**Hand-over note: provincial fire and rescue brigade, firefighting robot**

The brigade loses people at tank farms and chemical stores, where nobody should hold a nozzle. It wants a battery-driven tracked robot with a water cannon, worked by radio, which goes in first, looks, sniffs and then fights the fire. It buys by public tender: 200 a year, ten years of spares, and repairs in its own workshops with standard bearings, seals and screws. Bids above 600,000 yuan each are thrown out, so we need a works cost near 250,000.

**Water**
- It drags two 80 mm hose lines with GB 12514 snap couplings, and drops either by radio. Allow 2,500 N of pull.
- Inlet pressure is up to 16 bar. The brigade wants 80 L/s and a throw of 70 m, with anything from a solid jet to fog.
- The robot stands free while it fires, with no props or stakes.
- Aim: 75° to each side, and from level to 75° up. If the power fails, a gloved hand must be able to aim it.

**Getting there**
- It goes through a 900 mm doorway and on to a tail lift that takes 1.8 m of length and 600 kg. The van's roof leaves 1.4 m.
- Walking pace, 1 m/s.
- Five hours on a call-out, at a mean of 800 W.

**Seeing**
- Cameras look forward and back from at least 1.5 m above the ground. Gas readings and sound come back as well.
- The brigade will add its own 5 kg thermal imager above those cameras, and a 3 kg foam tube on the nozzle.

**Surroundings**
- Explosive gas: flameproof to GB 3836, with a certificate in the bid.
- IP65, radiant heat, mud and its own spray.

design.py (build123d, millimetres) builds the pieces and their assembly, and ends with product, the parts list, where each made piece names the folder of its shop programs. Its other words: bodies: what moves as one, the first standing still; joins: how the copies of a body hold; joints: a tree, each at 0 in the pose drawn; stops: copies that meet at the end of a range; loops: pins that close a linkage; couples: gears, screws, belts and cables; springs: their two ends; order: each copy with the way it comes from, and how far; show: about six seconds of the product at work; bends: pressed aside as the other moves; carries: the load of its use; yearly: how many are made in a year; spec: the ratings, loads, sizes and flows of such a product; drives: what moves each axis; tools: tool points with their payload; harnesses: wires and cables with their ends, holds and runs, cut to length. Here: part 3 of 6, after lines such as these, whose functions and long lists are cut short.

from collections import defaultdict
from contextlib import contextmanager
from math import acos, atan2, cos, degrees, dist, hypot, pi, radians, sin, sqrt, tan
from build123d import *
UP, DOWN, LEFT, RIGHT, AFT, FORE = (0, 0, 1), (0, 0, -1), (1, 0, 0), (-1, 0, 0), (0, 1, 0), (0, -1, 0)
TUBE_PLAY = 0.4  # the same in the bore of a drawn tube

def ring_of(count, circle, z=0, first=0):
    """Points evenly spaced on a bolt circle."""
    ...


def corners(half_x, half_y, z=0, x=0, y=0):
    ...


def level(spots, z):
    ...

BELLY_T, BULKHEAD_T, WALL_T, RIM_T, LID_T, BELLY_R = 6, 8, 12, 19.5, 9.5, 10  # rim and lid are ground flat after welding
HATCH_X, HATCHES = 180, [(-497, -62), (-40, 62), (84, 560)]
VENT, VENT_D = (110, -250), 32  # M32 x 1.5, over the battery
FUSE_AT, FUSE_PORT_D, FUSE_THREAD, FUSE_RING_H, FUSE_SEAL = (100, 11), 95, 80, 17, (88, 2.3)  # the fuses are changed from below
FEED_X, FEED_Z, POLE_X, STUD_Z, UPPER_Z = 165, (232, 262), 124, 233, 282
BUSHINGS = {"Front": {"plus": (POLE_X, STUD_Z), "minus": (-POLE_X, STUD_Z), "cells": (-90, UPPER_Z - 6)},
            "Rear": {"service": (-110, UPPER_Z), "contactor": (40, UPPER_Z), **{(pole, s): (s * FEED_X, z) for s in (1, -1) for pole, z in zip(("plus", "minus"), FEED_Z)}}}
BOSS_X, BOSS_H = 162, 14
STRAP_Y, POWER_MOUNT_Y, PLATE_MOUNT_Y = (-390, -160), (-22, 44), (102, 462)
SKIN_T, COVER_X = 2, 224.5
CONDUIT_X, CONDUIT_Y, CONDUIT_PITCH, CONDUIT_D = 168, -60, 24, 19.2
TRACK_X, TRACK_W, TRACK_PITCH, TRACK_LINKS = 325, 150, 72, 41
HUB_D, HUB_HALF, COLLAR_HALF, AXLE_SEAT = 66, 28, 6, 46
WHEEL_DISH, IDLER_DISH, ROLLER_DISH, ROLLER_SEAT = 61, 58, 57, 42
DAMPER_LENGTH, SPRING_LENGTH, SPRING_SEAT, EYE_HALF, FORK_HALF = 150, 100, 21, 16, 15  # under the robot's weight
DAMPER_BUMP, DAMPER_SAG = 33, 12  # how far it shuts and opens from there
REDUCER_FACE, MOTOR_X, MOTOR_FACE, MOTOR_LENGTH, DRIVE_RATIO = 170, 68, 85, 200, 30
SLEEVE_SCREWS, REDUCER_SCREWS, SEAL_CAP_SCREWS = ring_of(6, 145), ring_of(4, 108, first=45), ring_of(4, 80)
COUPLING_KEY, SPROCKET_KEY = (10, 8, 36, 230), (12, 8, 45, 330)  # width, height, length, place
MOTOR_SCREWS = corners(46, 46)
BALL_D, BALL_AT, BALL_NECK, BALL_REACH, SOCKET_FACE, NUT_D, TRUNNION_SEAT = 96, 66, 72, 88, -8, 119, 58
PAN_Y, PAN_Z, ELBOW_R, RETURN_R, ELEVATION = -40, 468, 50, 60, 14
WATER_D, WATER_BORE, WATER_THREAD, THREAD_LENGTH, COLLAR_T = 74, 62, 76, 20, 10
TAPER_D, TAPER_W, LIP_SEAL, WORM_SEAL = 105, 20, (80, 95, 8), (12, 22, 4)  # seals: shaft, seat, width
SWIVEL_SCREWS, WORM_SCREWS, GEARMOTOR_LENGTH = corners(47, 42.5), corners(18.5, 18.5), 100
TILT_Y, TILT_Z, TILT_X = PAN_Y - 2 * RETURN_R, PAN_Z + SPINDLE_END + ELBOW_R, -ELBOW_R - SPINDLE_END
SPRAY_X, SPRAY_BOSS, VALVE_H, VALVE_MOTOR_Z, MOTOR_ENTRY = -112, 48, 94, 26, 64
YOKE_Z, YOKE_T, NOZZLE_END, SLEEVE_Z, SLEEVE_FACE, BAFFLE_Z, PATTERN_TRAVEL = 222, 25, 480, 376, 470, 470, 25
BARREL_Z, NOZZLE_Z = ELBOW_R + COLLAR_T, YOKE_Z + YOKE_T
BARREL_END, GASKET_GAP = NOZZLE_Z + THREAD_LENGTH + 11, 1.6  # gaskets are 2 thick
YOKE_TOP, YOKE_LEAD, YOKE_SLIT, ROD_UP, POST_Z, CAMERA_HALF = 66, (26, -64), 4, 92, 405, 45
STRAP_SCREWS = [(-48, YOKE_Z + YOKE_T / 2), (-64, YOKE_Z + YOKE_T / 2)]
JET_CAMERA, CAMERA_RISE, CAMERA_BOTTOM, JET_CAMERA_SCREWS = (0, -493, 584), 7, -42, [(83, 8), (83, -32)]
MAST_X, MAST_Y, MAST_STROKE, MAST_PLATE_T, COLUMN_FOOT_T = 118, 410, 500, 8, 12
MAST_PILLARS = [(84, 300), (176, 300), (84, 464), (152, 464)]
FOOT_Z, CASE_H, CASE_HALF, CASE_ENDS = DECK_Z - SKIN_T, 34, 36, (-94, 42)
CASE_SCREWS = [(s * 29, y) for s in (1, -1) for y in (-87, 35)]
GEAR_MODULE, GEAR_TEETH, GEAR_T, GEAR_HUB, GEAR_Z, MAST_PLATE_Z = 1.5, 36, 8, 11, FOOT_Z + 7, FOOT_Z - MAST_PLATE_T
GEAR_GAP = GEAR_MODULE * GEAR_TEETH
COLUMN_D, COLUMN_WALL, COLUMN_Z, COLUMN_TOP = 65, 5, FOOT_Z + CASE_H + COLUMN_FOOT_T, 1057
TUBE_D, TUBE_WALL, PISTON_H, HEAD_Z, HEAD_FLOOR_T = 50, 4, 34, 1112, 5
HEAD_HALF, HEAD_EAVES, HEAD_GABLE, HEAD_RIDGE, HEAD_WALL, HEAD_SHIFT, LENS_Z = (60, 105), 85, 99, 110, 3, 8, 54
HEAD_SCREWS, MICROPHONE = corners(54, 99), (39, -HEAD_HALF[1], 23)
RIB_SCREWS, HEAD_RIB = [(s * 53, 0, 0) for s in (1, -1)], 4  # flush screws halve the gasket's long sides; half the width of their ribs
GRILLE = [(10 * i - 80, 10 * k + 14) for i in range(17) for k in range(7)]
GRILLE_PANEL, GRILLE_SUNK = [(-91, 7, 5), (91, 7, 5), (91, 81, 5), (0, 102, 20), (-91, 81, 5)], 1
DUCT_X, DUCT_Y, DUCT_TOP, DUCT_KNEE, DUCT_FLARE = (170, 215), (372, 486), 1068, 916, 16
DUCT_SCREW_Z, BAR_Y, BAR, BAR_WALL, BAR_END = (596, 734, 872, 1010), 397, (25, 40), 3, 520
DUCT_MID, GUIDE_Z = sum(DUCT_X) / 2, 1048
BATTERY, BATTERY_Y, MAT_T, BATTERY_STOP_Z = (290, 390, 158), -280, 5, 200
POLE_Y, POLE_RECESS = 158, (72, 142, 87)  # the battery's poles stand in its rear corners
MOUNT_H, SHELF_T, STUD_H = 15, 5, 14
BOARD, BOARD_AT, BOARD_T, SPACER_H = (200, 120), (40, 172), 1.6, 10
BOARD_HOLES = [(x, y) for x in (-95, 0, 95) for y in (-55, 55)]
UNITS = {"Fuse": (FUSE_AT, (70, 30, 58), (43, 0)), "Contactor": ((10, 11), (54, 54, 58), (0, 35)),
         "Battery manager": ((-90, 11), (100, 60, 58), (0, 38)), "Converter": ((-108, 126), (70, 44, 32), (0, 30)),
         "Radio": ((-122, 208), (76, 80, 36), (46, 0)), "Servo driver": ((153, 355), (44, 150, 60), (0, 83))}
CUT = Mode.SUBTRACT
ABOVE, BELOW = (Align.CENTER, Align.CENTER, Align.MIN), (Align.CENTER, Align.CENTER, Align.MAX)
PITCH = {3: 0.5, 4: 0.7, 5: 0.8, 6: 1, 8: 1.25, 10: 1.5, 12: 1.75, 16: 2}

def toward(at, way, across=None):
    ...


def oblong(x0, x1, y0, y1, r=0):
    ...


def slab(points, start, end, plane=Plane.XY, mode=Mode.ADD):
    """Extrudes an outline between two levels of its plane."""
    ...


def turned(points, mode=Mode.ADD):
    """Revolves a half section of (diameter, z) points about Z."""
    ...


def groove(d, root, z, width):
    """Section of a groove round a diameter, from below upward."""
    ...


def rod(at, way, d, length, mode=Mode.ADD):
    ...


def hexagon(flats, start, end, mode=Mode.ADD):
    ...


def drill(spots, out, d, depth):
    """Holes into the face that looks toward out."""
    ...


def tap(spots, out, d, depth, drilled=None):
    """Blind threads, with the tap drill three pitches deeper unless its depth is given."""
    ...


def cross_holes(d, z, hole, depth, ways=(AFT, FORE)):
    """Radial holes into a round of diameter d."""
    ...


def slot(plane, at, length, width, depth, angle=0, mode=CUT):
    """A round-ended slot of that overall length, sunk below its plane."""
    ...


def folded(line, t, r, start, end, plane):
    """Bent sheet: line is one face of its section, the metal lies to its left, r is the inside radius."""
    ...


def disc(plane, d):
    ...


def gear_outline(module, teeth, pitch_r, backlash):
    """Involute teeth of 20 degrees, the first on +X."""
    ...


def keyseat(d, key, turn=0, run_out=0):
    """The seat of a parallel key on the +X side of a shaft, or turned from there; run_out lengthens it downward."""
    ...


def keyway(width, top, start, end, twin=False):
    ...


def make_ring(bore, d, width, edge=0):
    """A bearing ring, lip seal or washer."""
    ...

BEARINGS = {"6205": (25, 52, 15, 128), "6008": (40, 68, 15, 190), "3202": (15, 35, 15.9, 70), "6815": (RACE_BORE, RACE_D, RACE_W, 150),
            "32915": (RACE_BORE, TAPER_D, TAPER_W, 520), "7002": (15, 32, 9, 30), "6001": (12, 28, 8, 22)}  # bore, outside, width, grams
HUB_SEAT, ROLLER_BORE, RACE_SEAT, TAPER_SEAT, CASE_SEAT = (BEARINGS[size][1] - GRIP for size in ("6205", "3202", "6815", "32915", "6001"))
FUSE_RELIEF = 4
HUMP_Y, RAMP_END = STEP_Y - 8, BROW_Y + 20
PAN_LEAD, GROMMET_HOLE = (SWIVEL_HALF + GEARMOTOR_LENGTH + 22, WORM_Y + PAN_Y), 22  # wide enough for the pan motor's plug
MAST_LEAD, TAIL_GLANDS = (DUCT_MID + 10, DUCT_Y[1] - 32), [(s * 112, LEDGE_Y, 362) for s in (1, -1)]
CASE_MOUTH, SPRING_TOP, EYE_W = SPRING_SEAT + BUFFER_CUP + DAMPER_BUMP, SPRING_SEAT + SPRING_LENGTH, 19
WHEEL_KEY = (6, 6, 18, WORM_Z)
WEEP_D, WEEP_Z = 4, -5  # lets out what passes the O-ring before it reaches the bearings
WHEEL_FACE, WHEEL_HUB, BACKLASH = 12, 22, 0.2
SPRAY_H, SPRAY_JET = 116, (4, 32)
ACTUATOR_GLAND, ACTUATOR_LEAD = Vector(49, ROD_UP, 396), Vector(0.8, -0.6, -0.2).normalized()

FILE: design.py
def make_actuator_rod():
    with BuildPart() as ram:
        rod((0, ROD_UP, 300), UP, 14, POST_Z - 306)
        rod((0, ROD_UP - 6, POST_Z), AFT, 20, 12)
        drill([(0, ROD_UP + 6, POST_Z)], AFT, 8.2, 12)
        for s in (1, -1):
            rod((0, ROD_UP + 6 * s, POST_Z), (0, s, 0), 20, 2, CUT)
    return ram.part


JET = Pos(0, TILT_Y, TILT_Z) * Rot(90 - ELEVATION, 0, 0)
CAMERA = Pos(JET_CAMERA) * Rot(-CAMERA_RISE, 0, 0)
STRAP_TOP = [tuple((CAMERA.inverse() * JET * Pos(0, *p)).position)[1:] for p in STRAP_SCREWS]
STRAP_T = 3


def make_camera_strap():
    y, end, top = JET_CAMERA_SCREWS[0][0], CAMERA_BOTTOM - 2, STRAP_TOP[0][1]
    with BuildPart() as strap:
        slab([(y - 17, end, 3), (y + 19, end, 3), (y + 19, top + 6, 3), (y - 17, top + 10, 3)], 0, STRAP_T)
        with Locations(*STRAP_TOP, *JET_CAMERA_SCREWS):
            Hole(5.5 / 2)
    return strap.part


def make_jet_camera():
    """Built about the middle of its window; it looks along -Y."""
    with BuildPart() as camera:
        slab([(-CAMERA_HALF, CAMERA_BOTTOM, 3), (CAMERA_HALF, CAMERA_BOTTOM, 3), (CAMERA_HALF, 30, 10), (-CAMERA_HALF, 30, 10)], -100, 0, Plane.XZ)
        rod((0, 0, 0), AFT, 70, 50)
        with BuildSketch(Plane.XZ.offset(-30)):  # rain hood
            Circle(41)
            Circle(38, mode=CUT)
            with Locations((0, -20)):
                Rectangle(90, 76, mode=CUT)
        extrude(amount=52)
        rod((0, 0, 0), FORE, LENS_THREAD, LENS_BOSS)
        for z, d, height in ((30, 20, 12), (42, 15, 4), (46, 18, 12)):
            rod((-25, 28, z), UP, d, height)  # its spare gland
        for s in (1, -1):
            drill([(s * CAMERA_HALF, *p) for p in JET_CAMERA_SCREWS], (s, 0, 0), 5, 12)
            for z in (8, -8):
                rod((s * CAMERA_HALF, 22, z), (s, 0, 0), 7, 2)  # heads of its case screws
        sockets("Jet camera")
    return camera.part


LENS_THREAD, LENS_BOSS, WINDOW_D = 56, 9 - GASKET_GAP, 54  # the glass passes the thread's core of 54.9


def make_lens_bezel():
    with BuildPart() as bezel:
        turned([(LENS_THREAD, 0), (72, 0), (72, 15, 3), (51, 15), (47, 13), (47, 12), (WINDOW_D + 1, 12), (WINDOW_D + 1, 11),
                (LENS_THREAD + 0.5, 11), (LENS_THREAD + 0.5, 8), (LENS_THREAD, 8)])
    return bezel.part


def make_window_gasket():
    return make_ring(47, LENS_THREAD, 2)


def make_camera_window():
    with BuildPart() as glass:
        Cylinder(WINDOW_D / 2, 3, align=ABOVE)
    return glass.part


# ======== Mast
LIFT_MOTOR_SCREWS = ring_of(4, 32, first=45)


def make_mast_plate():
    with BuildPart() as plate:
        slab([(68, 286, 6), (222, 286, 6), (222, DUCT_Y[1]), (DUCT_X[0] - 2, DUCT_Y[1]), (DUCT_X[0] - 2, HUMP_Y - 2), (68, HUMP_Y - 2, 6)], 0, MAST_PLATE_T)
        with Locations(*level(MAST_PILLARS, MAST_PLATE_T)):
            CounterSinkHole(9 / 2, 17.92 / 2, counter_sink_angle=90)
        with Locations(MAST_LEAD):
            Hole(16 / 2)
        with Locations((MAST_X, MAST_Y)):
            with Locations(*CASE_SCREWS):
                Hole(5 / 2)
            Hole(8 / 2)  # drains the gear case
            with Locations((0, -GEAR_GAP)):
                Hole(20.5 / 2)
                with Locations(*LIFT_MOTOR_SCREWS):
                    Hole(4.5 / 2)
    return plate.part


CASE_OUTLINE, CASE_POCKET = oblong(-CASE_HALF, CASE_HALF, *CASE_ENDS, 4), (GEAR_GAP + 61, 61, 23)


def make_gear_case():
    with BuildPart() as case:
        slab(CASE_OUTLINE, 0, CASE_H)
        slot(Plane.XY.offset(CASE_POCKET[2]), (0, -GEAR_GAP / 2), *CASE_POCKET, 90)
        Hole(22 / 2)
        drill([(0, 0, CASE_H)], UP, CASE_SEAT, 8)  # seat of a 6001 bearing
        with Locations(*CASE_SCREWS):
            Hole(5.5 / 2)
    return case.part


def make_column_foot():
    with BuildPart() as foot:
        slab(CASE_OUTLINE, 0, COLUMN_FOOT_T)
        Hole(22 / 2)
        with Locations(*CASE_SCREWS):
            Hole(5.5 / 2)
        drill([(0, CASE_ENDS[1], 3.5)], AFT, WEEP_D, CASE_ENDS[1])  # drains and vents the column
    return foot.part


CROSS_SCREW = 13  # from a tube's end to the screws that hold what is plugged into it
BUSH_SCREWS, BUSH_H, WIPER, NUT_LOCK_Z = (AFT, FORE, LEFT, RIGHT), 34, (TUBE_D, 60, 7), 20
OILER_Z = 690  # a screw shuts the hole through which the lead screw is oiled


def make_mast_column():
    with BuildPart() as column:
        turned(oblong(COLUMN_D - 2 * COLUMN_WALL, COLUMN_D, 0, COLUMN_TOP - COLUMN_Z))
        cross_holes(COLUMN_D, COLUMN_TOP - COLUMN_Z - CROSS_SCREW, 5, COLUMN_WALL + 1, BUSH_SCREWS)
        cross_holes(COLUMN_D, OILER_Z - COLUMN_Z, 4, COLUMN_WALL + 1, [FORE])
    return column.part


def make_column_bush():
    spigot, d = COLUMN_TOP - COLUMN_Z - PISTON_H - MAST_STROKE, COLUMN_D - 2 * COLUMN_WALL - TUBE_PLAY
    with BuildPart() as bush:
        turned([(TUBE_D + 0.3, -spigot), (d, -spigot, -0.5), (d, 0), (70, 0), (70, BUSH_H, -2),
                (WIPER[1], BUSH_H, -0.5), (WIPER[1], BUSH_H - WIPER[2]), (TUBE_D + 0.3, BUSH_H - WIPER[2], -0.5)])
        cross_holes(d, -CROSS_SCREW, 5.2, 4, BUSH_SCREWS)
    return bush.part


TUBE_LENGTH = HEAD_Z - HEAD_FLOOR_T - COLUMN_Z - PISTON_H


def make_mast_tube():
    with BuildPart() as tube:
        turned(oblong(TUBE_D - 2 * TUBE_WALL, TUBE_D, 0, TUBE_LENGTH))
        cross_holes(TUBE_D, CROSS_SCREW, 5, TUBE_WALL + 1)
    return tube.part


def make_mast_piston():
    guide, plug = COLUMN_D - 2 * COLUMN_WALL - TUBE_PLAY, TUBE_D - 2 * TUBE_WALL - TUBE_PLAY
    with BuildPart() as piston:
        turned([(38, 0), (guide, 0, -1), (guide, PISTON_H, -0.5), (plug, PISTON_H),
                (plug, PISTON_H + 26, -1), (20, PISTON_H + 26), (20, 36), (30.5, 36), (30.5, 32), (30, 32), (30, 8), (38, 8)])
        cross_holes(plug, PISTON_H + CROSS_SCREW, 5.2, 12)
        cross_holes(guide, NUT_LOCK_Z, 5, 14, [AFT])
    return piston.part


LIFT_KEY, LIFT_KEY_TOP = (3, 3, 14, -9.5), 6.4


def gear_stub(shoulder, way):
    """A 10 mm seat for a lift gear, and an M8 end."""
    length = GEAR_T + GEAR_HUB
    rod((0, 0, shoulder), (0, 0, way), 10, length - 0.5)
    rod((0, 0, shoulder), (0, 0, way), 8, length + 5.5)


SCREW_Z, SCREW_LENGTH = GEAR_Z + GEAR_T + GEAR_HUB, 560


def make_lead_screw():
    with BuildPart() as screw:
        turned([(0, 0), (12, 0), (12, 8), (16, 8), (16, SCREW_LENGTH, -1), (0, SCREW_LENGTH)])
        gear_stub(0, -1)
        keyseat(10, LIFT_KEY)
    return screw.part


def make_lead_nut():
    with BuildPart() as nut:
        turned([(16.1, 2), (36, 2), (36, 8), (30, 8), (30, 31), (16.1, 31)])
    return nut.part

def lift_gear_blank():
    with BuildPart() as blank:
        turned([(10, 0, -0.3), (GEAR_GAP + 2 * GEAR_MODULE, 0), (GEAR_GAP + 2 * GEAR_MODULE, GEAR_T), (16.5, GEAR_T), (16.5, GEAR_T + GEAR_HUB), (10, GEAR_T + GEAR_HUB, -0.3)])
    return blank.part


def make_lift_gear():
    blank = lift_gear_blank()
    with BuildPart() as gear:
        add(blank)
        Cylinder(20, 50, mode=Mode.INTERSECT)
        extrude(gear_outline(GEAR_MODULE, GEAR_TEETH, GEAR_GAP / 2, BACKLASH) - disc(Plane.XY, 30), GEAR_T, dir=UP)
        keyway(3, LIFT_KEY_TOP, 0, GEAR_T + GEAR_HUB)
    return gear.part


LIFT_MOTOR_LENGTH = 90


def make_lift_motor():
    with BuildPart() as motor:
        turned([(0, -LIFT_MOTOR_LENGTH), (44, -LIFT_MOTOR_LENGTH, -3), (44, 0), (19.9, 0), (19.9, 1.5), (13.1, 1.5), (13.1, -14), (20, -14), (20, -22), (0, -22)])
        drill(LIFT_MOTOR_SCREWS, UP, 4, 9)
        sockets("Lift motor")
    return motor.part


def make_lift_motor_shaft():
    shoulder = GEAR_Z - GEAR_HUB - MAST_PLATE_Z
    with BuildPart() as shaft:
        turned([(0, -21.9), (19.8, -21.9), (19.8, -14.1), (13, -14.1), (13, shoulder), (0, shoulder)])
        gear_stub(shoulder, 1)
        slab(oblong(3, LIFT_KEY_TOP - 0.2, -LIFT_KEY[0] / 2, LIFT_KEY[0] / 2), shoulder + 3, shoulder + 3 + LIFT_KEY[2])
    return shaft.part


DUCT_FRONT = [(DUCT_Y[0] - DUCT_FLARE, DUCT_TOP), (DUCT_Y[0], DUCT_KNEE), (DUCT_Y[0], FOOT_Z)]
DUCT_HALF = (DUCT_X[1] - DUCT_X[0]) / 2 - SKIN_T
DUCT_SCREW_Y, DUCT_BACK_TOP, DUCT_BACK_T = DUCT_Y[1] - 16, DUCT_TOP - 28, 4
GUIDE_SCREWS = [(BAR_Y + s * 27, GUIDE_Z) for s in (1, -1)]
SKIRT_SCREWS = [(DUCT_MID + s * 7, BAR_Y - BAR[1] / 2 - SKIN_T, 1090) for s in (1, -1)]
HEEL_SCREWS = [(8 * k, DUCT_Y[1], FOOT_Z + 13) for k in (-1, 0, 1)]
BAR_LENGTH = HEAD_Z - HEAD_FLOOR_T - BAR_END
BAR_LEAD, BAR_WINDOW = (BAR_WALL + 2.6 - BAR[0] / 2, -9, 12), (-4, 52, 14)  # the cable's tie; middle, length and width of its way out


def make_duct_side():
    with BuildPart() as side:
        slab([*DUCT_FRONT, (DUCT_Y[1], FOOT_Z), (DUCT_Y[1], DUCT_BACK_TOP, 3), (DUCT_Y[1] - 36, DUCT_BACK_TOP, 10), (DUCT_Y[1] - 76, DUCT_TOP, 10)], 0, SKIN_T)
        with Locations(*[(DUCT_SCREW_Y, z) for z in DUCT_SCREW_Z], *GUIDE_SCREWS, *CLAMP_SCREWS):
            Hole(4.5 / 2)
    return side.part


def make_duct_front():
    with BuildPart() as front:
        folded(DUCT_FRONT, SKIN_T, SKIN_T, -DUCT_HALF, DUCT_HALF, Plane.YZ)
    return front.part


def make_duct_back():
    lip = DUCT_Y[1] - 24
    with BuildPart() as back:
        folded([(DUCT_HALF, lip), (DUCT_HALF, DUCT_Y[1]), (-DUCT_HALF, DUCT_Y[1]), (-DUCT_HALF, lip)], DUCT_BACK_T, DUCT_BACK_T, FOOT_Z + 4, DUCT_BACK_TOP, Plane.XY)
        drill([(DUCT_HALF, DUCT_SCREW_Y, z) for z in DUCT_SCREW_Z], LEFT, 4, 2 * DUCT_HALF)
        drill(HEEL_SCREWS, AFT, 4.5, DUCT_BACK_T)
    return back.part


def make_duct_heel():
    back = DUCT_Y[1] - DUCT_BACK_T
    with BuildPart() as heel:
        slab(oblong(-12.5, 12.5, back - 8, back), FOOT_Z, FOOT_Z + 20)
        drill(HEEL_SCREWS, AFT, 4, DUCT_BACK_T + 8)
    return heel.part


def make_bar_guide():
    x, y = BAR[0] / 2 + 0.5, BAR[1] / 2 + 0.3
    with BuildPart() as guide:
        slab(oblong(-DUCT_HALF, DUCT_HALF, -33, 33), -6, 6)
        slab(oblong(-x, x, -y, y), -6, 6, mode=CUT)
        for s in (1, -1):
            tap([(s * DUCT_HALF, at - BAR_Y, 0) for at, _ in GUIDE_SCREWS], (s, 0, 0), 4, 9)
    return guide.part


def make_guide_bar():
    """A box tube. The head's cable runs up inside it, and leaves it under the skirt."""
    (x, y), (middle, length, width) = (size / 2 for size in BAR), BAR_WINDOW
    with BuildPart() as bar:
        Box(*BAR, BAR_LENGTH, align=ABOVE)
        Box(*(size - 2 * BAR_WALL for size in BAR), BAR_LENGTH, align=ABOVE, mode=CUT)
        drill([(-x, BAR_LEAD[1] + s * 4.5, BAR_LEAD[2]) for s in (1, -1)], RIGHT, 4.5, BAR_WALL)  # for a tie, which never leaves the duct
        slot(Plane.YZ.offset(BAR_WALL - x), (middle, BAR_LENGTH - 4 - length / 2), length, width, BAR_WALL, 90)
        drill([(at - DUCT_MID, -y, z - BAR_END) for at, _, z in SKIRT_SCREWS], FORE, 4, BAR_WALL)
    return bar.part


# The head is built about the middle of its floor's upper face.
HEAD = Pos(MAST_X, MAST_Y + HEAD_SHIFT, HEAD_Z)
SHELL = HEAD * Pos(0, 0, GASKET_GAP)
WING_X, WING_Y = DUCT_X[1] - MAST_X, (BAR_Y - BAR[1] / 2 - SKIN_T - MAST_Y - HEAD_SHIFT, 52)
HEAD_LEAD, DETECTOR_Y = (46, -25), 24
DETECTOR_SCREWS = [(s * 34, DETECTOR_Y) for s in (1, -1)]
HEAD_BOARD, HEAD_BOARD_AT, HEAD_BOARD_HOLES = (60, 42), (-10, -25), corners(26, 17)


def make_head_floor():
    x, y = HEAD_HALF
    with BuildPart() as floor:
        slab([(-x, -y, 4), (x, -y, 4), (x, WING_Y[0], 3), (WING_X, WING_Y[0], 4), (WING_X, WING_Y[1], 4), (x, WING_Y[1], 3), (x, y, 4), (-x, y, 4)], -HEAD_FLOOR_T, 0)
        with Locations(*HEAD_SCREWS, *DETECTOR_SCREWS):
            Hole(4.5 / 2)
        with Locations(*[toward(p, DOWN) for p in level(RIB_SCREWS, -HEAD_FLOOR_T)]):
            CounterSinkHole(4.5 / 2, 8.96 / 2, counter_sink_angle=90)
        with Locations(HEAD_LEAD):
            Hole(16 / 2)
        with Locations(HEAD_BOARD_AT):
            with Locations(*HEAD_BOARD_HOLES):
                Hole(3 / 2)
    return floor.part


def make_head_gasket():
    x, y = HEAD_HALF
    with BuildPart() as gasket:
        slab(oblong(-x, x, -y, y, 5), 0, 2)
        slab(oblong(4 - x, x - 4, 4 - y, y - 4, -13), 0, 2, mode=CUT)
        for u, v, _ in RIB_SCREWS:
            slab(oblong(u - 6, u + 6, v - 6, v + 6, 2), 0, 2)
        with Locations(*HEAD_SCREWS, *RIB_SCREWS):
            Hole(4.5 / 2)
    return gasket.part


def make_camera_gasket():  # between the camera's shoulder and the shell
    return make_ring(LENS_THREAD, 66, 2)


def make_head_board():
    with BuildPart() as board:
        Box(*HEAD_BOARD, BOARD_T, align=ABOVE)
        with Locations(*HEAD_BOARD_HOLES):
            Hole(3.2 / 2)
    return board.part


def make_head_skirt():
    with BuildPart() as skirt:
        folded([(42, WING_Y[0]), (WING_X, WING_Y[0]), (WING_X, WING_Y[1]), (42, WING_Y[1])], SKIN_T, SKIN_T, -HEAD_FLOOR_T - 34, -HEAD_FLOOR_T, Plane.XY)
        drill([Vector(p) - HEAD.position for p in SKIRT_SCREWS], FORE, 4.5, SKIN_T)
    return skirt.part


def head_form(inset):
    """The head's faceted block, or the room in it: a ridge across, and a gable over the lenses."""
    x, y = HEAD_HALF[0] - inset, HEAD_HALF[1] - inset
    with BuildPart() as form:
        slab([(-y, 0), (y, 0), (y, HEAD_EAVES - inset), (0, HEAD_RIDGE - inset, 30), (-y, HEAD_EAVES - inset)], -x, x, Plane.YZ)
        slab([(-x, 0), (x, 0), (x, HEAD_EAVES - inset - 1), (0, HEAD_GABLE - inset, 60), (-x, HEAD_EAVES - inset - 1)], -y, y, Plane.XZ)
        slab(oblong(-x, x, -y, y, 5 - inset), 0, HEAD_RIDGE, mode=Mode.INTERSECT)
        if inset:
            for u, v, _ in HEAD_SCREWS:
                slab(oblong(u - 4.5, u + 4.5, v - 4.5, v + 4.5, 3), 0, HEAD_RIDGE, mode=CUT)
            for u, v, _ in RIB_SCREWS:
                s = u / abs(u)
                slab(oblong(u - s * HEAD_RIB, s * (x + 4), v - HEAD_RIB, v + HEAD_RIB, 3), 0, HEAD_RIDGE, mode=CUT)
    return form.part


def make_head_shell():
    outside, room = head_form(0), head_form(HEAD_WALL)
    with BuildPart() as shell:
        add(outside)
        add(room, mode=CUT)
        for s in (1, -1):
            drill([(0, s * HEAD_HALF[1], LENS_Z)], (0, s, 0), LENS_THREAD + 0.5, HEAD_WALL)
            slab(GRILLE_PANEL, s * HEAD_HALF[0], s * (HEAD_HALF[0] - GRILLE_SUNK), Plane.YZ, CUT)
            drill([(s * HEAD_HALF[0], *p) for p in GRILLE], (s, 0, 0), 6, HEAD_WALL)
        drill([MICROPHONE], FORE, 10, HEAD_WALL)
        tap(HEAD_SCREWS + RIB_SCREWS, DOWN, 4, 11)
    return shell.part


# ======== Bought electric units. Those in a wall lie along Z, with the wall's outer face at z = 0.
def make_head_camera():
    shoulder = -HEAD_WALL - GASKET_GAP
    with BuildPart() as camera:
        turned([(0, -52), (62, -52, -3), (62, shoulder - 4), (66, shoulder - 4), (66, shoulder), (LENS_THREAD, shoulder), (LENS_THREAD, LENS_BOSS), (0, LENS_BOSS)])
        sockets("Head camera")
    return camera.part


def make_gas_detector():
    with BuildPart() as detector:
        slab(oblong(-44, 44, DETECTOR_Y - 14, DETECTOR_Y + 14, 4), 0, 62)
        for s in (1, -1):
            for z in (13, 31, 49):
                rod((s * 44, DETECTOR_Y, z), (s, 0, 0), 16, 8)  # six cells
        drill(level(DETECTOR_SCREWS, 0), DOWN, 4, 10)
        sockets("Gas detector")
    return detector.part


MEMBRANE_Y = (HEAD_RIB + 0.3, GRILLE[-1][0] + 6)  # each side of the rib


def make_grille_membrane():  # lets gas in and keeps spray out
    half = (MEMBRANE_Y[1] - MEMBRANE_Y[0]) / 2
    with BuildPart() as membrane:
        slab(oblong(-half, half, GRILLE[0][1] - 6, GRILLE[-1][1] + 6, 3), 0, 0.3)
    return membrane.part


def make_microphone():
    with BuildPart() as microphone:
        hexagon(17, 0, 5)
        turned([(0, -12), (10, -12), (10, 0), (15, 0), (15, 10, -1), (8, 10), (8, 7), (0, 7)])
        sockets("Microphone")
    return microphone.part


def make_headlamp():
    with BuildPart() as lamp:
        turned([(0, -42), (36, -42, -3), (36, 0), (50, 0), (50, 6, -1.5), (39, 6), (39, 3), (0, 3)])
        sockets("Headlamp")
    return lamp.part


def make_headlamp_lens():
    with BuildPart() as lens:
        turned([(0, 3), (39, 3), (39, 5), (20, 9, 20), (0, 9)])
    return lens.part


def make_nose_camera():
    with BuildPart() as camera:
        hexagon(36, 0, 7)
        turned([(0, -36), (24, -36), (24, 0), (33, 0), (33, 20, -1.5), (26, 20), (26, 17), (0, 17)])
        sockets("Nose camera")
    return camera.part


def make_nose_camera_lens():
    with BuildPart() as lens:
        rod((0, 0, 17), UP, 26, 2)
    return lens.part


def make_range_sensor():
    with BuildPart() as sensor:
        hexagon(24, 0, 5)
        turned([(0, -36), (16, -36), (16, 0), (21, 0), (21, 14, -2), (9, 14), (9, 10), (0, 10)])
        sockets("Range sensor")
    return sensor.part


def make_pressure_sensor():
    with BuildPart() as sensor:
        hexagon(22, 0, 9)
        turned([(0, -12), (12, -12), (12, 0), (20, 0), (20, 40, -1), (0, 40)])
        sockets("Pressure sensor")
    return sensor.part


def make_antenna():
    with BuildPart() as whip:
        turned([(0, -14), (16, -14), (16, 0), (44, 0), (44, 30, 8), (24, 50), (22, 95), (8, 105), (7, 135), (3, 140), (3, 385), (7, 390), (7, 425), (3, 430), (3, 600), (0, 600)])
        sockets("Antenna")
    return whip.part


def make_beacon():
    with BuildPart() as body:
        turned([(0, -14), (20, -14), (20, 0), (38, 0), (38, 58), (0, 58)])
        sockets("Beacon")
    return body.part


def make_beacon_dome():
    with BuildPart() as dome:
        turned([(0, 58), (40, 58), (40, 88, 16), (0, 88)])
    return dome.part


def make_stop_button():
    with BuildPart() as button:
        turned([(0, -32), (20, -32), (20, 0), (30, 0), (30, 10), (18, 10), (18, 18), (40, 18), (40, 30, 8), (0, 30)])
        sockets("Stop button")
    return button.part


def make_key_switch():
    with BuildPart() as switch:
        turned([(0, -32), (20, -32), (20, 0), (32, 0), (32, 12, -2), (0, 12)])
        slab(oblong(-3, 3, -13, 13, 2), 12, 28)
        sockets("Key switch")
    return switch.part


def make_charging_socket():
    with BuildPart() as socket:
        turned([(0, -32), (20, -32), (20, 0), (34, 0), (34, 5), (28, 5), (28, 9), (32, 9), (32, 24, -2), (0, 24)])
        sockets("Charging socket")
    return socket.part


def gland(d, bore, height):
    with BuildPart() as body:
        hexagon(d + 4, 0, 5)
        turned([(0, -10), (d, -10), (d, 0), (d + 2, 0), (d + 2, height, -3), (0, height)])
        Hole(bore / 2)
    return body.part


def make_cable_gland():  # resin is poured into its pot, round and between the cables
    return gland(20, 9, 26)


def make_small_gland():
    return gland(16, THIN_CABLE, 18)


FITTING_SEAT, FITTING_H = 4, 18


def make_conduit_fitting():  # its claws lock in the conduit's corrugations
    with BuildPart() as body:
        hexagon(24, 0, 5)
        turned([(0, -10), (20, -10), (20, 0), (23, 0), (23, FITTING_H, -1), (0, FITTING_H)])
        Hole(15.5 / 2)
        drill([(0, 0, FITTING_H)], UP, CONDUIT_D, FITTING_H - FITTING_SEAT)
    return body.part


def bushing(bore):
    """It is potted on its lead at the bench; a finished M6 lug passes the bulkhead's M20 hole."""
    with BuildPart() as body:
        hexagon(24, 0, 5)
        rod((0, 0, 0), DOWN, 20, 8)
        Hole(bore / 2)
    return body.part


def make_large_bushing():
    return bushing(9)


def make_small_bushing():
    return bushing(7)


def make_grommet():
    with BuildPart() as grommet:
        turned([(THIN_CABLE, -4), (27, -4), *groove(27, GROMMET_HOLE, -SKIN_T / 2, SKIN_T), (27, 2, 1), (THIN_CABLE, 2)])
    return grommet.part


# ======== Inside the tub
def make_battery():
    x, y, z = POLE_RECESS
    with BuildPart() as pack:
        Box(*BATTERY, align=ABOVE)
        fillet(pack.edges().filter_by(Axis.Y), 6)
        for s in (1, -1):
            slab(oblong(s * x, s * BATTERY[0], y, BATTERY[1]), z, BATTERY[2], mode=CUT)
            rod((s * POLE_X, POLE_Y, z), UP, 6, STUD_H)
        sockets("Battery")
    return pack.part


def make_battery_mat():
    with BuildPart() as mat:
        slab(oblong(-BATTERY[0] / 2, BATTERY[0] / 2, -BATTERY[1] / 2 + 5, BATTERY[1] / 2 - 5, 10), 0, MAT_T)
    return mat.part


def make_battery_strap():
    x, top, end = BATTERY[0] / 2 + 0.5, MAT_T + BATTERY[2] - BOSS_H, BOSS_X + 13
    with BuildPart() as strap:
        folded([(-end, 0), (-x, 0), (-x, top), (x, top), (x, 0), (end, 0)], 2, 2, -20, 20, Plane.XZ)
        drill([(s * BOSS_X, 0, 2) for s in (1, -1)], UP, 7, 2)
    return strap.part


def make_rubber_mount():
    with BuildPart() as mount:
        turned([(0, -10), (6, -10), (6, 0), (20, 0), (20, MOUNT_H), (6, MOUNT_H), (6, MOUNT_H - 9), (0, MOUNT_H - 9)])
    return mount.part


FOOT_LUG = 4  # thickness of the units' feet


def unit_feet(name, s=1):
    (x, y), _, (u, v) = UNITS[name]
    return [(s * x + k * u, y + k * v) for k in (1, -1)]


def make_power_shelf():
    with BuildPart() as shelf:
        slab(oblong(-176, 176, HATCHES[1][0] + 4, HATCHES[1][1] - 4, 10), -SHELF_T, 0)
        with Locations(FUSE_AT):
            Hole(68 / 2)
        with Locations(*[(s * BOSS_X, y) for s in (1, -1) for y in POWER_MOUNT_Y]):
            Hole(6.6 / 2)
        with Locations(*unit_feet("Fuse"), *unit_feet("Contactor"), *unit_feet("Battery manager")):
            Hole(4 / 2)
    return shelf.part


def make_control_shelf():
    front, back = HATCHES[2][0] + 4, PLATE_MOUNT_Y[1] + 14
    with BuildPart() as shelf:
        slab([(-176, front, 10), (176, front, 10), (176, back, 6), (130, back, 6), (130, 256, 6), (-130, 256, 6), (-130, back, 6), (-176, back, 6)], -SHELF_T, 0)
        with Locations(*[(s * BOSS_X, y) for s in (1, -1) for y in PLATE_MOUNT_Y]):
            Hole(6.6 / 2)
        with Locations(*unit_feet("Converter"), *unit_feet("Radio"), *unit_feet("Servo driver"), *unit_feet("Servo driver", -1)):
            Hole(4 / 2)
        with Locations(BOARD_AT):
            with Locations(*BOARD_HOLES):
                Hole(3 / 2)
    return shelf.part


def unit_body(name):
    """A unit's case, standing on its base with two screw holes."""
    _, (w, length, height), (u, v) = UNITS[name]
    slab(oblong(-w / 2, w / 2, -length / 2, length / 2, 4), 0, height)
    slab(oblong(-u - 7, u + 7, -v - 7, v + 7, 3), 0, FOOT_LUG)
    drill([(k * u, k * v, FOOT_LUG) for k in (1, -1)], UP, 4.5, FOOT_LUG)
    return height


STUD_X = {"Fuse": 22, "Contactor": 15, "Battery manager": 34}


def studded_unit(name):
    with BuildPart() as unit:
        top = unit_body(name)
        for s in (1, -1):
            rod((s * STUD_X[name], 0, top), UP, 6, STUD_H)
        sockets(name)
    return unit.part


def make_fuse():
    block = studded_unit("Fuse")
    with BuildPart() as fuse:
        add(block)
        for x, d in ((-24, 12), (0, 28), (24, 12)):
            rod((x, 0, 0), DOWN, d, 13)  # the carriers hang through the shelf, over the plug in the belly
    return fuse.part


def make_contactor():
    return studded_unit("Contactor")


def make_battery_manager():
    return studded_unit("Battery manager")


def finned_unit(name):
    width, length, height = UNITS[name][1]
    with BuildPart() as unit:
        with Locations((0, 0, unit_body(name))):
            with GridLocations(width, 8, 2, length // 8 - 2):
                Box(6, 4, height - FOOT_LUG, align=BELOW, mode=CUT)
        sockets(name)
    return unit.part


def make_converter():
    return finned_unit("Converter")


def make_radio():
    return finned_unit("Radio")


def make_servo_driver():
    return finned_unit("Servo driver")


def make_board_spacer():
    with BuildPart() as spacer:
        hexagon(5.5, 0, SPACER_H)
        rod((0, 0, 0), DOWN, 3, 5)
        drill([(0, 0, SPACER_H)], UP, 3, 7)
    return spacer.part


def make_control_board():
    with BuildPart() as board:
        slab(oblong(-BOARD[0] / 2, BOARD[0] / 2, -BOARD[1] / 2, BOARD[1] / 2), 0, BOARD_T)
        with Locations(*BOARD_HOLES):
            Hole(3.2 / 2)
    return board.part


# ======== Cable entries and sockets of the bought units
BOSSES = {"screw": (13, 2), "lead": (16, 3), "M8 3": (8, 7), "M8 4": (8, 7), "M12 5": (12, 7), "M12 8": (12, 7), "SMA": (6, 6)}  # diameter, height
SHROUDS = {"pluggable 5.08 2": (10.2, 15, 8), "pluggable 5.08 4": (20.3, 15, 8), "JST VH 2": (7.9, 8.5, 7), "Micro-Fit 2x2": (6.9, 6.9, 6), "Micro-Fit 2x4": (12.9, 6.9, 6),
           "Micro-Fit 2x8": (24.9, 6.9, 6), "JST GH 3": (5, 4.2, 3), "JST GH 4": (6.2, 4.2, 3), "JST GH 5": (7.5, 4.2, 3), "ferrule": (30, 8, 3)}  # the plug's width, thickness, depth
POWER_H, DRIVER_H, MOTOR_ENTRIES = UNITS["Fuse"][1][2], UNITS["Servo driver"][1][2], {"phases": 85, "encoder": 125}
PORTS = {  # kind, foot, way out, way along its row
    "Battery": {"cells": ("Micro-Fit 2x8", (BUSHINGS["Front"]["cells"][0], POLE_Y, POLE_RECESS[2]), UP, LEFT)},
    "Fuse": {"branches": ("pluggable 5.08 2", (0, 0, POWER_H), UP, LEFT)},
    "Contactor": {"coil": ("JST VH 2", (0, -18, POWER_H), UP, LEFT)},
    "Battery manager": {"cells": ("Micro-Fit 2x8", (0, -14, POWER_H), UP, LEFT), "branches": ("pluggable 5.08 2", (-12, 10, POWER_H), UP, LEFT),
                        "data": ("Micro-Fit 2x2", (14, 2, POWER_H), UP, LEFT)},
    "Converter": {"in": ("pluggable 5.08 2", (-20, 6, 32), UP, LEFT), "out": ("pluggable 5.08 4", (16, 6, 32), UP, AFT)},
    "Radio": {"link": ("Micro-Fit 2x4", (26, 10, 36), UP, AFT), "data": ("SMA", (4, -30, 36), UP, LEFT), "video": ("SMA", (-18, -30, 36), UP, LEFT)},
    "Servo driver": {"phases": ("ferrule", (0, 27, DRIVER_H), UP, AFT), "encoder": ("Micro-Fit 2x4", (0, -13, DRIVER_H), UP, AFT),
                     "control": ("Micro-Fit 2x2", (0, -60, DRIVER_H), UP, AFT),
                     **{(pole, s): ("screw", (s * 14, -75, z), FORE, LEFT) for s in (1, -1) for pole, z in (("plus", 32), ("minus", 52))}},
    "Drive motor": {(key, s): ("ferrule" if key == "phases" else "screw", (s * 22, 67, z), (s, 0, 0), DOWN) for s in (1, -1) for key, z in MOTOR_ENTRIES.items()},
    "Swivel motor": {"end": ("M12 8", (0, -10, GEARMOTOR_LENGTH), UP, LEFT), "side": ("M12 8", (22, 0, MOTOR_ENTRY), LEFT, AFT)},
    "Valve actuator": {"front": ("screw", (20, -120, 55), FORE, LEFT)},
    "Pressure sensor": {"back": ("lead", (0, 0, 40), UP, LEFT)},
    "Lift motor": {"side": ("screw", (0, -22, -58), FORE, LEFT)},
    "Spray valve": {"side": ("M8 3", (0, 80, VALVE_MOTOR_Z), DOWN, AFT)},
    "Nozzle actuator": {"gland": ("M12 5", ACTUATOR_GLAND + ACTUATOR_LEAD * 22, ACTUATOR_LEAD, (0.6, 0.8, 0))},
    "Jet camera": {"side": ("M8 4", (-CAMERA_HALF, 25, -12), RIGHT, UP)},
    "Hose coupling": {"lock": ("M8 3", (72, 0, 10), DOWN, AFT)},
    "Gas detector": {"back": ("JST GH 5", (-26, DETECTOR_Y - 14, 46), FORE, LEFT)},
    "Head camera": {"back": ("JST GH 4", (20, 0, -52), DOWN, AFT)},
    **{name: {"back": (kind, (0, 0, -z), DOWN, LEFT)} for name, kind, z in (
        ("Microphone", "JST GH 3", 12), ("Headlamp", "M8 3", 42), ("Nose camera", "M8 4", 36), ("Range sensor", "M8 3", 36), ("Antenna", "SMA", 14),
        ("Beacon", "screw", 14), ("Stop button", "M8 3", 32), ("Key switch", "screw", 32), ("Charging socket", "screw", 32))}}


def sockets(name):
    for kind, at, out, row in PORTS[name].values():
        plane = Plane(at, x_dir=row, z_dir=out)
        if kind in BOSSES:
            rod(plane.offset(-2).origin, out, BOSSES[kind][0], BOSSES[kind][1] + 2)
        else:
            width, thickness, depth = SHROUDS[kind]
            for wall, start, mode in ((1, -1, Mode.ADD), (0.2, 0, CUT)):
                slab(oblong(-width / 2 - wall, width / 2 + wall, -thickness / 2 - wall, thickness / 2 + wall), start, depth, plane, mode)


# ======== What holds the cables
LUG_TOP = 15


def make_tie_lug():
    with BuildPart() as lug:
        slab([(-8, 0), (8, 0), (8, LUG_TOP, 3), (-8, LUG_TOP, 3)], -1.5, 1.5, Plane.XZ)
        drill([(0, 1.5, LUG_TOP / 2)], AFT, 8, 3)
    return lug.part


LINK_X = (UNITS["Contactor"][0][0] + STUD_X["Contactor"], UNITS["Fuse"][0][0] - STUD_X["Fuse"])


def make_link_bar():  # from the main fuse to the contactor
    with BuildPart() as bar:
        slab(oblong(LINK_X[0] - 9, LINK_X[1] + 9, -9, 9, 4), 0, 2)
        drill([(x, 0, 2) for x in LINK_X], UP, 6.5, 2)
    return bar.part


TURRET_EYE, BARREL_EYE, BRACKET_SCREWS = (PAN_Y - 57, 582), (0, -108, 160), [(s * 14, -58, YOKE_Z) for s in (1, -1)]


EYE_T = 15  # it also bears the stalled pan drive at the stop screws


def make_conduit_eye():
    (y, z), edge = TURRET_EYE, PAN_Y - WATER_D / 2
    with BuildPart() as eye:
        slab([(edge - 6, z - 22), (edge, z - 16), (edge, z + 16, 3), (y - 16, z + 16, 15), (y - 16, z - 22, 12)], -EYE_T / 2, EYE_T / 2)
        drill([(y, z, EYE_T / 2)], UP, 20, EYE_T)  # M20 x 1.5
    return eye.part


def make_conduit_bracket():
    _, y, z = BARREL_EYE
    with BuildPart() as bracket:
        folded([(-50, YOKE_Z), (-71, YOKE_Z), (-71, z), (y - 16, z)], SKIN_T, SKIN_T, -22, 22, Plane.YZ)
        drill([BARREL_EYE], UP, 20.5, SKIN_T)
        drill(BRACKET_SCREWS, UP, 5.5, SKIN_T)
    return bracket.part


CLAMP_Z, LOOP_LEAD, RISER_LEAD, THIN_CABLE = 800, (DUCT_MID - 9, DUCT_Y[1] - 15), (DUCT_MID + 16, 428), 5.5
CLAMP_SCREWS = [(y, CLAMP_Z) for y in (440, 453)]
CLAMP_HALF, CLAMP_CAP_T, CLAMP_BORE = DUCT_HALF - DUCT_BACK_T - 0.5, 7, 4.6  # the cap squeezes the 5 mm cable by 0.4


def clamp_groove():
    drill([(LOOP_LEAD[0] - DUCT_MID, LOOP_LEAD[1], 6)], UP, CLAMP_BORE, 12)


def make_duct_clamp():  # the head's cable goes up through the notch, and down under the cap
    shoulder, (x, y) = DUCT_Y[1] - 25, RISER_LEAD
    with BuildPart() as clamp:
        half = [(DUCT_HALF, y - 8), (DUCT_HALF, shoulder), (CLAMP_HALF, shoulder), (CLAMP_HALF, LOOP_LEAD[1])]
        slab(half + [(-u, v) for u, v in half[::-1]], -6, 6)
        slot(Plane.XY.offset(6), (x - DUCT_MID + 5, y), 17, 7, 12)
        clamp_groove()
        tap([(0, LOOP_LEAD[1], 0)], AFT, 4, 11)
        for s in (1, -1):
            tap([(s * DUCT_HALF, at, 0) for at, _ in CLAMP_SCREWS], (s, 0, 0), 4, 9)
    return clamp.part


def make_clamp_cap():
    with BuildPart() as cap:
        slab(oblong(-CLAMP_HALF, CLAMP_HALF, LOOP_LEAD[1], LOOP_LEAD[1] + CLAMP_CAP_T), -6, 6)
        clamp_groove()
        drill([(0, LOOP_LEAD[1] + CLAMP_CAP_T, 0)], AFT, 4.5, CLAMP_CAP_T)
    return cap.part


# ======== Parts list
S235, S355, DC01, C45, STAINLESS = "mild steel S235", "structural steel S355", "steel DC01", "steel C45", "stainless steel 304"
ALU, ALU_SHEET, ALU_CAST, BRONZE, BRASS, ACETAL = "aluminium 6061-T6", "aluminium 5052-H32", "aluminium A356", "phosphor bronze", "brass C360", "acetal (POM)"
CHAMPAGNE, RED, BLACK, GRAPHITE = "#cdbab0 paint", "#d8242b paint", "#26272a paint", "#3c3f45 paint"
HARD_BLACK, HARD_COPPER, HARD_BROWN = "#26272a anodised", "#b9866a anodised", "#5a514b anodised"
STEEL, ZINC, WHITE = "stainless steel", "zinc steel", "#e4e4e6 paint"
PIECES = {}


def made(material, finish, *names):
    for name in names:
        PIECES[name] = {"folder": name.lower().replace(" ", "_"), "material": material, "finish": finish}


def bought(name, sold_as, finish=STEEL, grams=None, material=None):
    PIECES[name] = {"bought": sold_as, "finish": finish, **({"grams": grams} if grams else {}), **({"material": material} if material else {})}


def thread(name, male, d, pitch, start, end):
    """start and end: points, or levels on the piece's axis."""
    ends = [(0, 0, p) if isinstance(p, (int, float)) else tuple(p) for p in (start, end)]
    PIECES[name].setdefault("threads", []).append({"male": male, "d": d, "pitch": pitch, "from": ends[0], "to": ends[1]})


def tapped(name, spots, out, d, depth):
    for p in spots:
        thread(name, False, d, PITCH[d], p, Vector(p) - Vector(out) * depth)


made(S235, CHAMPAGNE, "Belly plate", "Tub wall", "Tub rim", "Front bulkhead", "Rear bulkhead", "Tie lug", "Floor boss", "Fuse ring", "Battery stop", "Tow hook",
     "Lid", "Cover bracket", "Monitor pillar", "Mast pillar")
made(DC01, CHAMPAGNE, "Deck", "Cover side", "Nose panel", "Left brow", "Right brow", "Left brow side", "Right brow side", "Ramp cheek", "Pipe hump", "Hump wall")
made(S235, ZINC, "Battery strap", "Pivot washer", "Fuse plug", "Clamp plate")
made(S355, BLACK, "Left side plate", "Right side plate", "Pivot pin", "Damper boss", "Trailing arm", "Leading arm", "Crank lug", "Pivot boss", "Wheel hub", "Idler arm",
     "Tensioner block", "Tensioner gusset", "Sprocket hub", "Stepped sleeve")
made("wear steel 450 HB", BLACK, "Sprocket")
made("alloy steel 42CrMo4", "blackened steel", "Sprocket shaft", "Drive coupling")
made(S235, BLACK, "Spring bracket", "Left twin bracket", "Right twin bracket", "Bracket cheek", "Road wheel", "Idler wheel", "Roller block", "Roller post",
     "Return roller", "End plate", "Seal cap")
made(C45, "blackened steel", "Wheel axle", "Roller axle", "Worm", "Lift gear")
made(BRONZE, "bronze", "Pivot bush", "Eye bush", "Worm wheel")
made(ALU, GRAPHITE, "Wheel cap", "Roller cap", "Pivot cap", "Preload ring", "Gear case", "Column foot", "Mast column", "Head floor", "Guide bar", "Nozzle yoke", "Camera strap")
made(ALU, HARD_BLACK, "Barrel", "Pattern sleeve", "Inlet socket", "Socket nut", "Ball tube", "Hand knob", "Nozzle body", "Monitor foot")
made(ALU, RED, "Threaded collar", "Inlet collar", "Tilt cover", "Pan housing", "Tilt housing", "Swivel spindle", "Worm cap", "Conduit eye", "Stop lug")
made(ALU, HARD_COPPER, "Baffle", "Bumper ring")
made(ALU, HARD_BROWN, "Spray nozzle")
made(ALU, "aluminium", "Swivel spacer", "Race spacer", "Mast tube", "Power shelf", "Control shelf", "Tooth ring")
made(ALU, WHITE, "Lens bezel")
made(ALU_SHEET, GRAPHITE, "Head skirt")
made(ALU_CAST, RED, "Manifold", "Elbow", "Return bend")
made(ALU_CAST, "#4b5059 paint", "Head shell")
made(STAINLESS, STEEL, "Main pipe", "Riser bend", "Pedestal plate", "Pipe flange", "Pipe saddle", "Sensor boss", "Stem spider", "Baffle stem",
     "Valve neck", "Valve boss", "Valve disc", "Rating plate")
made("stainless steel 420", STEEL, "Valve stem")
made(BRASS, "brass", "Spray deflector", "Sleeve post")
made(S235, GRAPHITE, "Mast plate", "Duct heel")
made(DC01, GRAPHITE, "Duct side", "Duct front", "Duct back", "Conduit bracket")
made(ACETAL, "black plastic", "Column bush", "Mast piston", "Bar guide", "Conduit block", "Duct clamp", "Clamp cap")
made("copper", "copper", "Link bar")
made("rubber NR", "black rubber", "Tyre")
made("rubber EPDM", "black rubber", "Battery mat", "Joint gasket", "Window gasket", "Head gasket", "Camera gasket", "Valve liner")
made("spring steel", GRAPHITE, "Coil spring")
made("FR4", "green", "Control board", "Head board")

SCREWS = {"Cap screw": "ISO4762", "Button screw": "ISO7380", "Countersunk screw": "ISO10642", "Hex bolt": "ISO4017", "Set screw": "ISO4026"}
for size, (bore, outside, width, grams) in BEARINGS.items():
    for ring, share in (("inner", 0.35), ("outer", 0.65)):
        kind = {"32915": "tapered roller bearing 32915", "7002": "angular contact ball bearing 7002-B-2RS"}.get(size, f"ball bearing {size}-2RS")
        bought(f"Bearing {size} {ring}", f"BEARING {size}" if size in ("6205", "6001") else f"{kind} {bore}x{outside}x{width}", grams=round(grams * share), material="bearing steel 100Cr6")
bought("Axle nut, thread lock", "ISO4035 M20x1.5", ZINC)
bought("Roller nut, thread lock", "ISO4035 M12", ZINC)
bought("Gear nut, thread lock", "ISO4035 M8", ZINC)
bought("Lock nut M6", "ISO7040 M6")
bought("Lock nut M8", "ISO7040 M8")
bought("Dowel", "ISO2338 5x16")
bought("Post nut, thread lock", "cap nut DIN 1587 M8", "brass", 11, BRASS)
thread("Post nut, thread lock", False, 8, 1.25, 0, 11)
bought("Jack nut", "ISO4032 M8")
bought("Baffle nut", "ISO7040 M12")
for name, d, flats in (("Panel nut M16", 16, 22), ("Panel nut M20", 20, 24), ("Panel nut M24", 24, 30), ("Panel nut M36", 36, 41)):
    bought(name, f"panel lock nut M{d}x1.5, {flats} across flats", grams=d // 2, material=BRASS)
    thread(name, False, d, 1.5, 0, 5)
# Lip seals are sold 0.2 over the size at which they are drawn
bought("Wheel seal", "radial shaft seal 32x52x7 NBR", "black rubber", 18)
bought("Shaft seal", "radial shaft seal 55x68x8 NBR", "black rubber", 16)
for name, sizes, grams in (("Swivel seal", LIP_SEAL, 25), ("Worm seal", WORM_SEAL, 2)):
    bought(name, "radial shaft seal {}x{}x{} NBR".format(*sizes), "black rubber", grams)
bought("Mast wiper", "press-in rod wiper {}x{}x{} NBR".format(*WIPER), "black rubber", 8)
bought("Guide ring", "slit PTFE guide ring 99.5x102.5x4", "#7a5c3c plastic", 4, "PTFE")
bought("Swivel O-ring", "ORING 68x2.5", "black rubber", material="rubber EPDM")
bought("Flange O-ring", "ORING 86x3", "black rubber", material="rubber EPDM")
bought("Sleeve O-ring", "ORING 99x3", "black rubber", material="rubber EPDM")
bought("Ball O-ring", "ORING 92x3", "black rubber", material="rubber EPDM")
bought("Trunnion screw, thread lock", "low-head socket screw M10x18 with a 7 mm dog point, A2", grams=15, material=STAINLESS)
bought("Wall O-ring", "ORING 120x3", "black rubber", material="rubber NBR")
bought("Plug O-ring", "ORING 80x3", "black rubber", material="rubber NBR")
bought("Valve O-ring", "ORING 12x2", "black rubber", material="rubber EPDM")
bought("Relief vent", "flameproof breather and relief valve M32x1.5 with flame arrester, IP67, opens at 0.1 bar", STEEL, 330, STAINLESS)
bought("Lid seal", "O-ring cord 3 mm, spliced into a ring", "black rubber", 24, "rubber NBR")
bought("Bonded seal", "bonded sealing washer M8, 8.7x14x1", ZINC, 1)
bought("Screw seal", "bonded sealing washer M4, 4.5x7x1", ZINC, 0.2)
bought("Weld stud", "weld stud ISO 13918 M8x15", CHAMPAGNE, 5, S235)
bought("Grille membrane", "water-repellent polyester vent mesh with adhesive rim, cut to size", "dark grey plastic", 3, "PET")
bought("Grease nipple", "grease nipple DIN 71412 A M8x1", grams=5)
bought("Spindle circlip", "circlip DIN 471 75x2.5", grams=25, material="spring steel")
for name, size, grams in (("Spindle shim", "75x95", 12), ("Race shim", "87x95", 5), ("Worm shim", "25x32", 1)):
    bought(name, f"laminated shim ring {size}x1.2, peeled to suit in steps of 0.05", grams=grams, material=STAINLESS)
bought("Post circlip", "circlip DIN 472 35x1.5", grams=3, material="spring steel")
for name in ("Spindle circlip", "Post circlip", "Guide ring"):
    PIECES[name]["flexible"] = True
for name, form, key in (("Coupling key", "AB", COUPLING_KEY), ("Sprocket key", "A", SPROCKET_KEY), ("Wheel key", "A", WHEEL_KEY), ("Lift key", "A", LIFT_KEY)):
    bought(name, "parallel key DIN 6885 {} {}x{}x{}".format(form, *key), material=C45)
bought("Track", f"rubber track {TRACK_W}x{TRACK_PITCH}x{TRACK_LINKS}, steel cores and cords, antistatic", "#4a4847 rubber", 19000, "rubber NR")

for name, finish, grams, material in (("Damper body", GRAPHITE, 220, C45), ("Damper rod", GRAPHITE, 170, C45), ("Damper buffer", "black rubber", 4, "rubber NBR"),
                                      ("Rebound buffer", "black rubber", 1, "rubber NBR")):
    bought(name, f"coil-over damper with bump and rebound stops, {DAMPER_LENGTH + DAMPER_SAG} between eyes, {DAMPER_BUMP + DAMPER_SAG} stroke", finish, grams, material)
bought("Shoulder screw", "shoulder screw ISO 7379, shoulder 8x30, grade 12.9", ZINC, 19, "alloy steel 42CrMo4")
thread("Shoulder screw", True, 6, 1, -2 * FORK_HALF, -2 * FORK_HALF - 11)
bought("Eye liner", "wrapped plain bush ISO 3547 8x10x15", "bronze", 3, BRONZE)
for name, grams in (("Reducer case", 8500), ("Reducer output", 2600), ("Reducer input", 400)):
    bought(name, f"right-angle planetary reducer, frame 120, {DRIVE_RATIO}:1, 420 N m, output with two keys", GRAPHITE, grams, C45)
for name, grams in (("Drive motor", 6200), ("Drive rotor", 2600)):
    bought(name, "brushless servo motor 48 V 2 kW 3000 rpm 6.4 N m, frame 110, with encoder and 10 N m brake", BLACK, grams)
for name, grams in (("Swivel motor", 620), ("Swivel motor shaft", 60)):
    bought(name, "flameproof DC gear motor 24 V 48 W 60 rpm 5 N m, hollow D shaft, with multi-turn absolute encoder", BLACK, grams)
for name, grams in (("Lift motor", 560), ("Lift motor shaft", 50)):
    bought(name, "flameproof DC gear motor 24 V 40 W 300 rpm 0.9 N m, with encoder", BLACK, grams)
for name, grams in (("Nozzle actuator", 1050), ("Actuator rod", 120)):
    bought(name, "linear actuator 24 V 15 W 600 N, 25 stroke, with limit switches and potentiometer", "#55585e paint", grams)
for name, grams in (("Valve actuator", 3700), ("Valve actuator hub", 150)):
    bought(name, "flameproof quarter-turn actuator 24 V 24 W 40 N m, 8 s, with isolated positioner and spring return in 4 s", BLACK, grams)
bought("Stem bush", "wrapped plain bush ISO 3547 14x16x12, bronze with PTFE", "bronze", 5, BRONZE)
bought("Lead screw", "lead screw Tr16x4 with nut, end machined", grams=760, material=C45)
bought("Lead nut", "lead screw Tr16x4 with nut, end machined", "bronze", 140, BRONZE)
bought("Hose coupling", "snap coupling for 80 mm fire hose, GB 12514, with release solenoid 24 V 10 W", "aluminium", 950, ALU)
bought("Check valve", "insert check valve DN65, two flaps with a drain notch", grams=140, material=STAINLESS)
bought("Spray valve", "motorised ball valve DN15 24 V 5 W, spring return", STEEL, 900, STAINLESS)
bought("Jet camera", "flameproof camera 1080p 24 V 3 W, with hood", GRAPHITE, 1200)
bought("Head camera", "flameproof infrared camera 24 V 3 W", BLACK, 300)
bought("Camera window", f"toughened glass disc {WINDOW_D}x3", "#7d898c glass", 18, "glass")
bought("Gas detector", "six-gas detector 24 V 2 W, RS485", BLACK, 420)
bought("Microphone", "panel microphone M10, 24 V 0.2 W", grams=20)
bought("Headlamp", "LED headlamp M36 24 V 6 W", GRAPHITE, 130)
bought("Headlamp lens", "LED headlamp M36 24 V 6 W", "chrome", 15)
bought("Nose camera", "flameproof bullet camera M24 24 V 2 W", STEEL, 140)
bought("Nose camera lens", "flameproof bullet camera M24 24 V 2 W", "black plastic", 4)
bought("Range sensor", "laser range sensor M16 24 V 1 W, 5 m", STEEL, 60)
bought("Pressure sensor", "flameproof pressure transmitter 25 bar, 24 V 0.5 W, 4 to 20 mA, M12x1.5 with seal", STEEL, 90, STAINLESS)
bought("Antenna", "whip antenna with spring foot, M16 bulkhead mount", BLACK, 260)
bought("Beacon", "LED beacon M20 24 V 2 W", STEEL, 160)
bought("Beacon dome", "LED beacon M20 24 V 2 W", "#d2344a plastic", 25)
bought("Stop button", "emergency stop button M20, one breaking contact, 24 V 6 A", "#c0281e plastic", 110)
bought("Key switch", "key switch M20 60 V 16 A", STEEL, 110)
bought("Charging socket", "capped charging socket M20, two poles, 60 V 20 A", STEEL, 110)
bought("Cable gland", "flameproof barrier gland M20x1.5, resin-filled", grams=80, material=BRASS)
bought("Small gland", "flameproof cable gland M16x1.5", grams=35, material=BRASS)
bought("Conduit fitting", "swivelling fitting M20x1.5 for corrugated conduit, with locking claws", "grey plastic", 8, "PA6")
bought("Large bushing", "potted line bushing M20x1.5, bore 9", "brass", 30, BRASS)
bought("Small bushing", "potted line bushing M20x1.5, bore 7", "brass", 30, BRASS)
bought("Terminal nut", "ISO7040 M6")
bought("Grommet", "rubber grommet for a 22 mm hole", "black rubber", 1, "rubber EPDM")
bought("Battery", "lithium NMC battery 13S 48 V 85 Ah, M6 poles, with cell protection and thermistors", "#2f5d9a paint", 33000)
bought("Battery manager", "battery management unit 13S 48 V 150 A, RS485", "aluminium", 450)
bought("Fuse", "panel fuse block 80 V with screw carriers: main fuse 125 A, two branch fuses 12 A", "black plastic", 160)
bought("Contactor", "contactor 200 A with precharge, coil 24 V 4 W", "black plastic", 430)
bought("Converter", "DC/DC converter 48 V to 24 V 288 W", "aluminium", 300)
bought("Radio", "data and video radio 24 V 15 W, RS485", "aluminium", 380)
bought("Servo driver", "servo driver 48 V 60 A, 120 A peak, RS485, with brake output", BLACK, 950)
bought("Rubber mount", "anti-vibration mount 20x15 M6, male and female", "black rubber", 14)
bought("Board spacer", "hexagon spacer M3x10, male and female", "brass", 2, BRASS)

for name, d, pitch, length in (("Headlamp", 36, 1.5, 20), ("Nose camera", 24, 1.5, 20), ("Range sensor", 16, 1.5, 20), ("Antenna", 16, 1.5, 14), ("Beacon", 20, 1.5, 14),
                               ("Stop button", 20, 1.5, 14), ("Key switch", 20, 1.5, 14), ("Charging socket", 20, 1.5, 14), ("Cable gland", 20, 1.5, 10), 
                               ("Small gland", 16, 1.5, 10), ("Large bushing", 20, 1.5, 8), ("Small bushing", 20, 1.5, 8),
                               ("Microphone", 10, 0.75, 12), ("Pressure sensor", 12, 1.5, 12), ("Relief vent", VENT_D, 1.5, LID_T), ("Conduit fitting", 20, 1.5, 10),
                               ("Rubber mount", 6, 1, 10), ("Board spacer", 3, 0.5, 5), ("Spray valve", 20, 1.5, 12), ("Grease nipple", 8, 1, 6)):
    thread(name, True, d, pitch, 0, -length)
for name, x in STUD_X.items():
    for s in (1, -1):
        thread(name, True, 6, 1, (s * x, 0, POWER_H), (s * x, 0, POWER_H + STUD_H))
for s in (1, -1):
    thread("Battery", True, 6, 1, (s * POLE_X, POLE_Y, POLE_RECESS[2]), (s * POLE_X, POLE_Y, POLE_RECESS[2] + STUD_H))
tapped("Rubber mount", [(0, 0, MOUNT_H)], UP, 6, 9)
tapped("Board spacer", [(0, 0, SPACER_H)], UP, 3, 7)
tapped("Reducer case", level(REDUCER_SCREWS, REDUCER_FACE), UP, 8, 16)
tapped("Reducer case", [(MOTOR_FACE, u, MOTOR_X + v) for u, v, _ in MOTOR_SCREWS], LEFT, 8, 18)
tapped("Lift motor", LIFT_MOTOR_SCREWS, UP, 4, 9)
tapped("Gas detector", level(DETECTOR_SCREWS, 0), DOWN, 4, 10)
thread("Spray valve", False, 20, 1.5, VALVE_H, VALVE_H - 15)
thread("Spray nozzle", True, 20, 1.5, -3, -12)
thread("Spray nozzle", False, 6, 1, SPRAY_H, SPRAY_H - 11)
thread("Spray deflector", True, 6, 1, -2, -9)
thread("Head camera", True, LENS_THREAD, 1, 0, LENS_BOSS)
thread("Jet camera", True, LENS_THREAD, 1, (0, 0, 0), (0, -LENS_BOSS, 0))
thread("Lens bezel", False, LENS_THREAD, 1, 0, 8)
thread("Damper body", True, 30, 1.5, SPRING_TOP - 15, DAMPER_LENGTH - 16)
thread("Preload ring", False, 30, 1.5, 0, 7)
thread("Lead nut", True, 30, 1.5, 8, 31)
thread("Mast piston", False, 30, 1.5, 8, 32)
thread("Lead screw", True, 8, 1.25, 0.5 - GEAR_T - GEAR_HUB, -5.5 - GEAR_T - GEAR_HUB)
thread("Lift motor shaft", True, 8, 1.25, GEAR_Z + GEAR_T - MAST_PLATE_Z - 0.5, GEAR_Z + GEAR_T - MAST_PLATE_Z + 5.5)
for s in (1, -1):
    tapped("Jet camera", [(s * CAMERA_HALF, *p) for p in JET_CAMERA_SCREWS], (s, 0, 0), 5, 12)
    thread("Wheel axle", True, 20, 1.5, s * AXLE_SEAT, s * (AXLE_SEAT + 11))
    thread("Roller axle", True, 12, 1.75, s * ROLLER_SEAT, s * (ROLLER_SEAT + 12))
thread("Fuse ring", False, FUSE_THREAD, 2, FUSE_SEAL[1], FUSE_RING_H)
thread("Fuse plug", True, FUSE_THREAD, 2, FUSE_SEAL[1] + FUSE_RELIEF, FUSE_RING_H)
thread("Weld stud", True, 8, 1.25, 0, 15)
for name, shoulder in (("Threaded collar", COLLAR_T), ("Inlet collar", COLLAR_T), ("Ball tube", BALL_REACH - THREAD_LENGTH), ("Barrel", NOZZLE_Z)):
    thread(name, True, WATER_THREAD, 2, shoulder + 4, shoulder + THREAD_LENGTH)
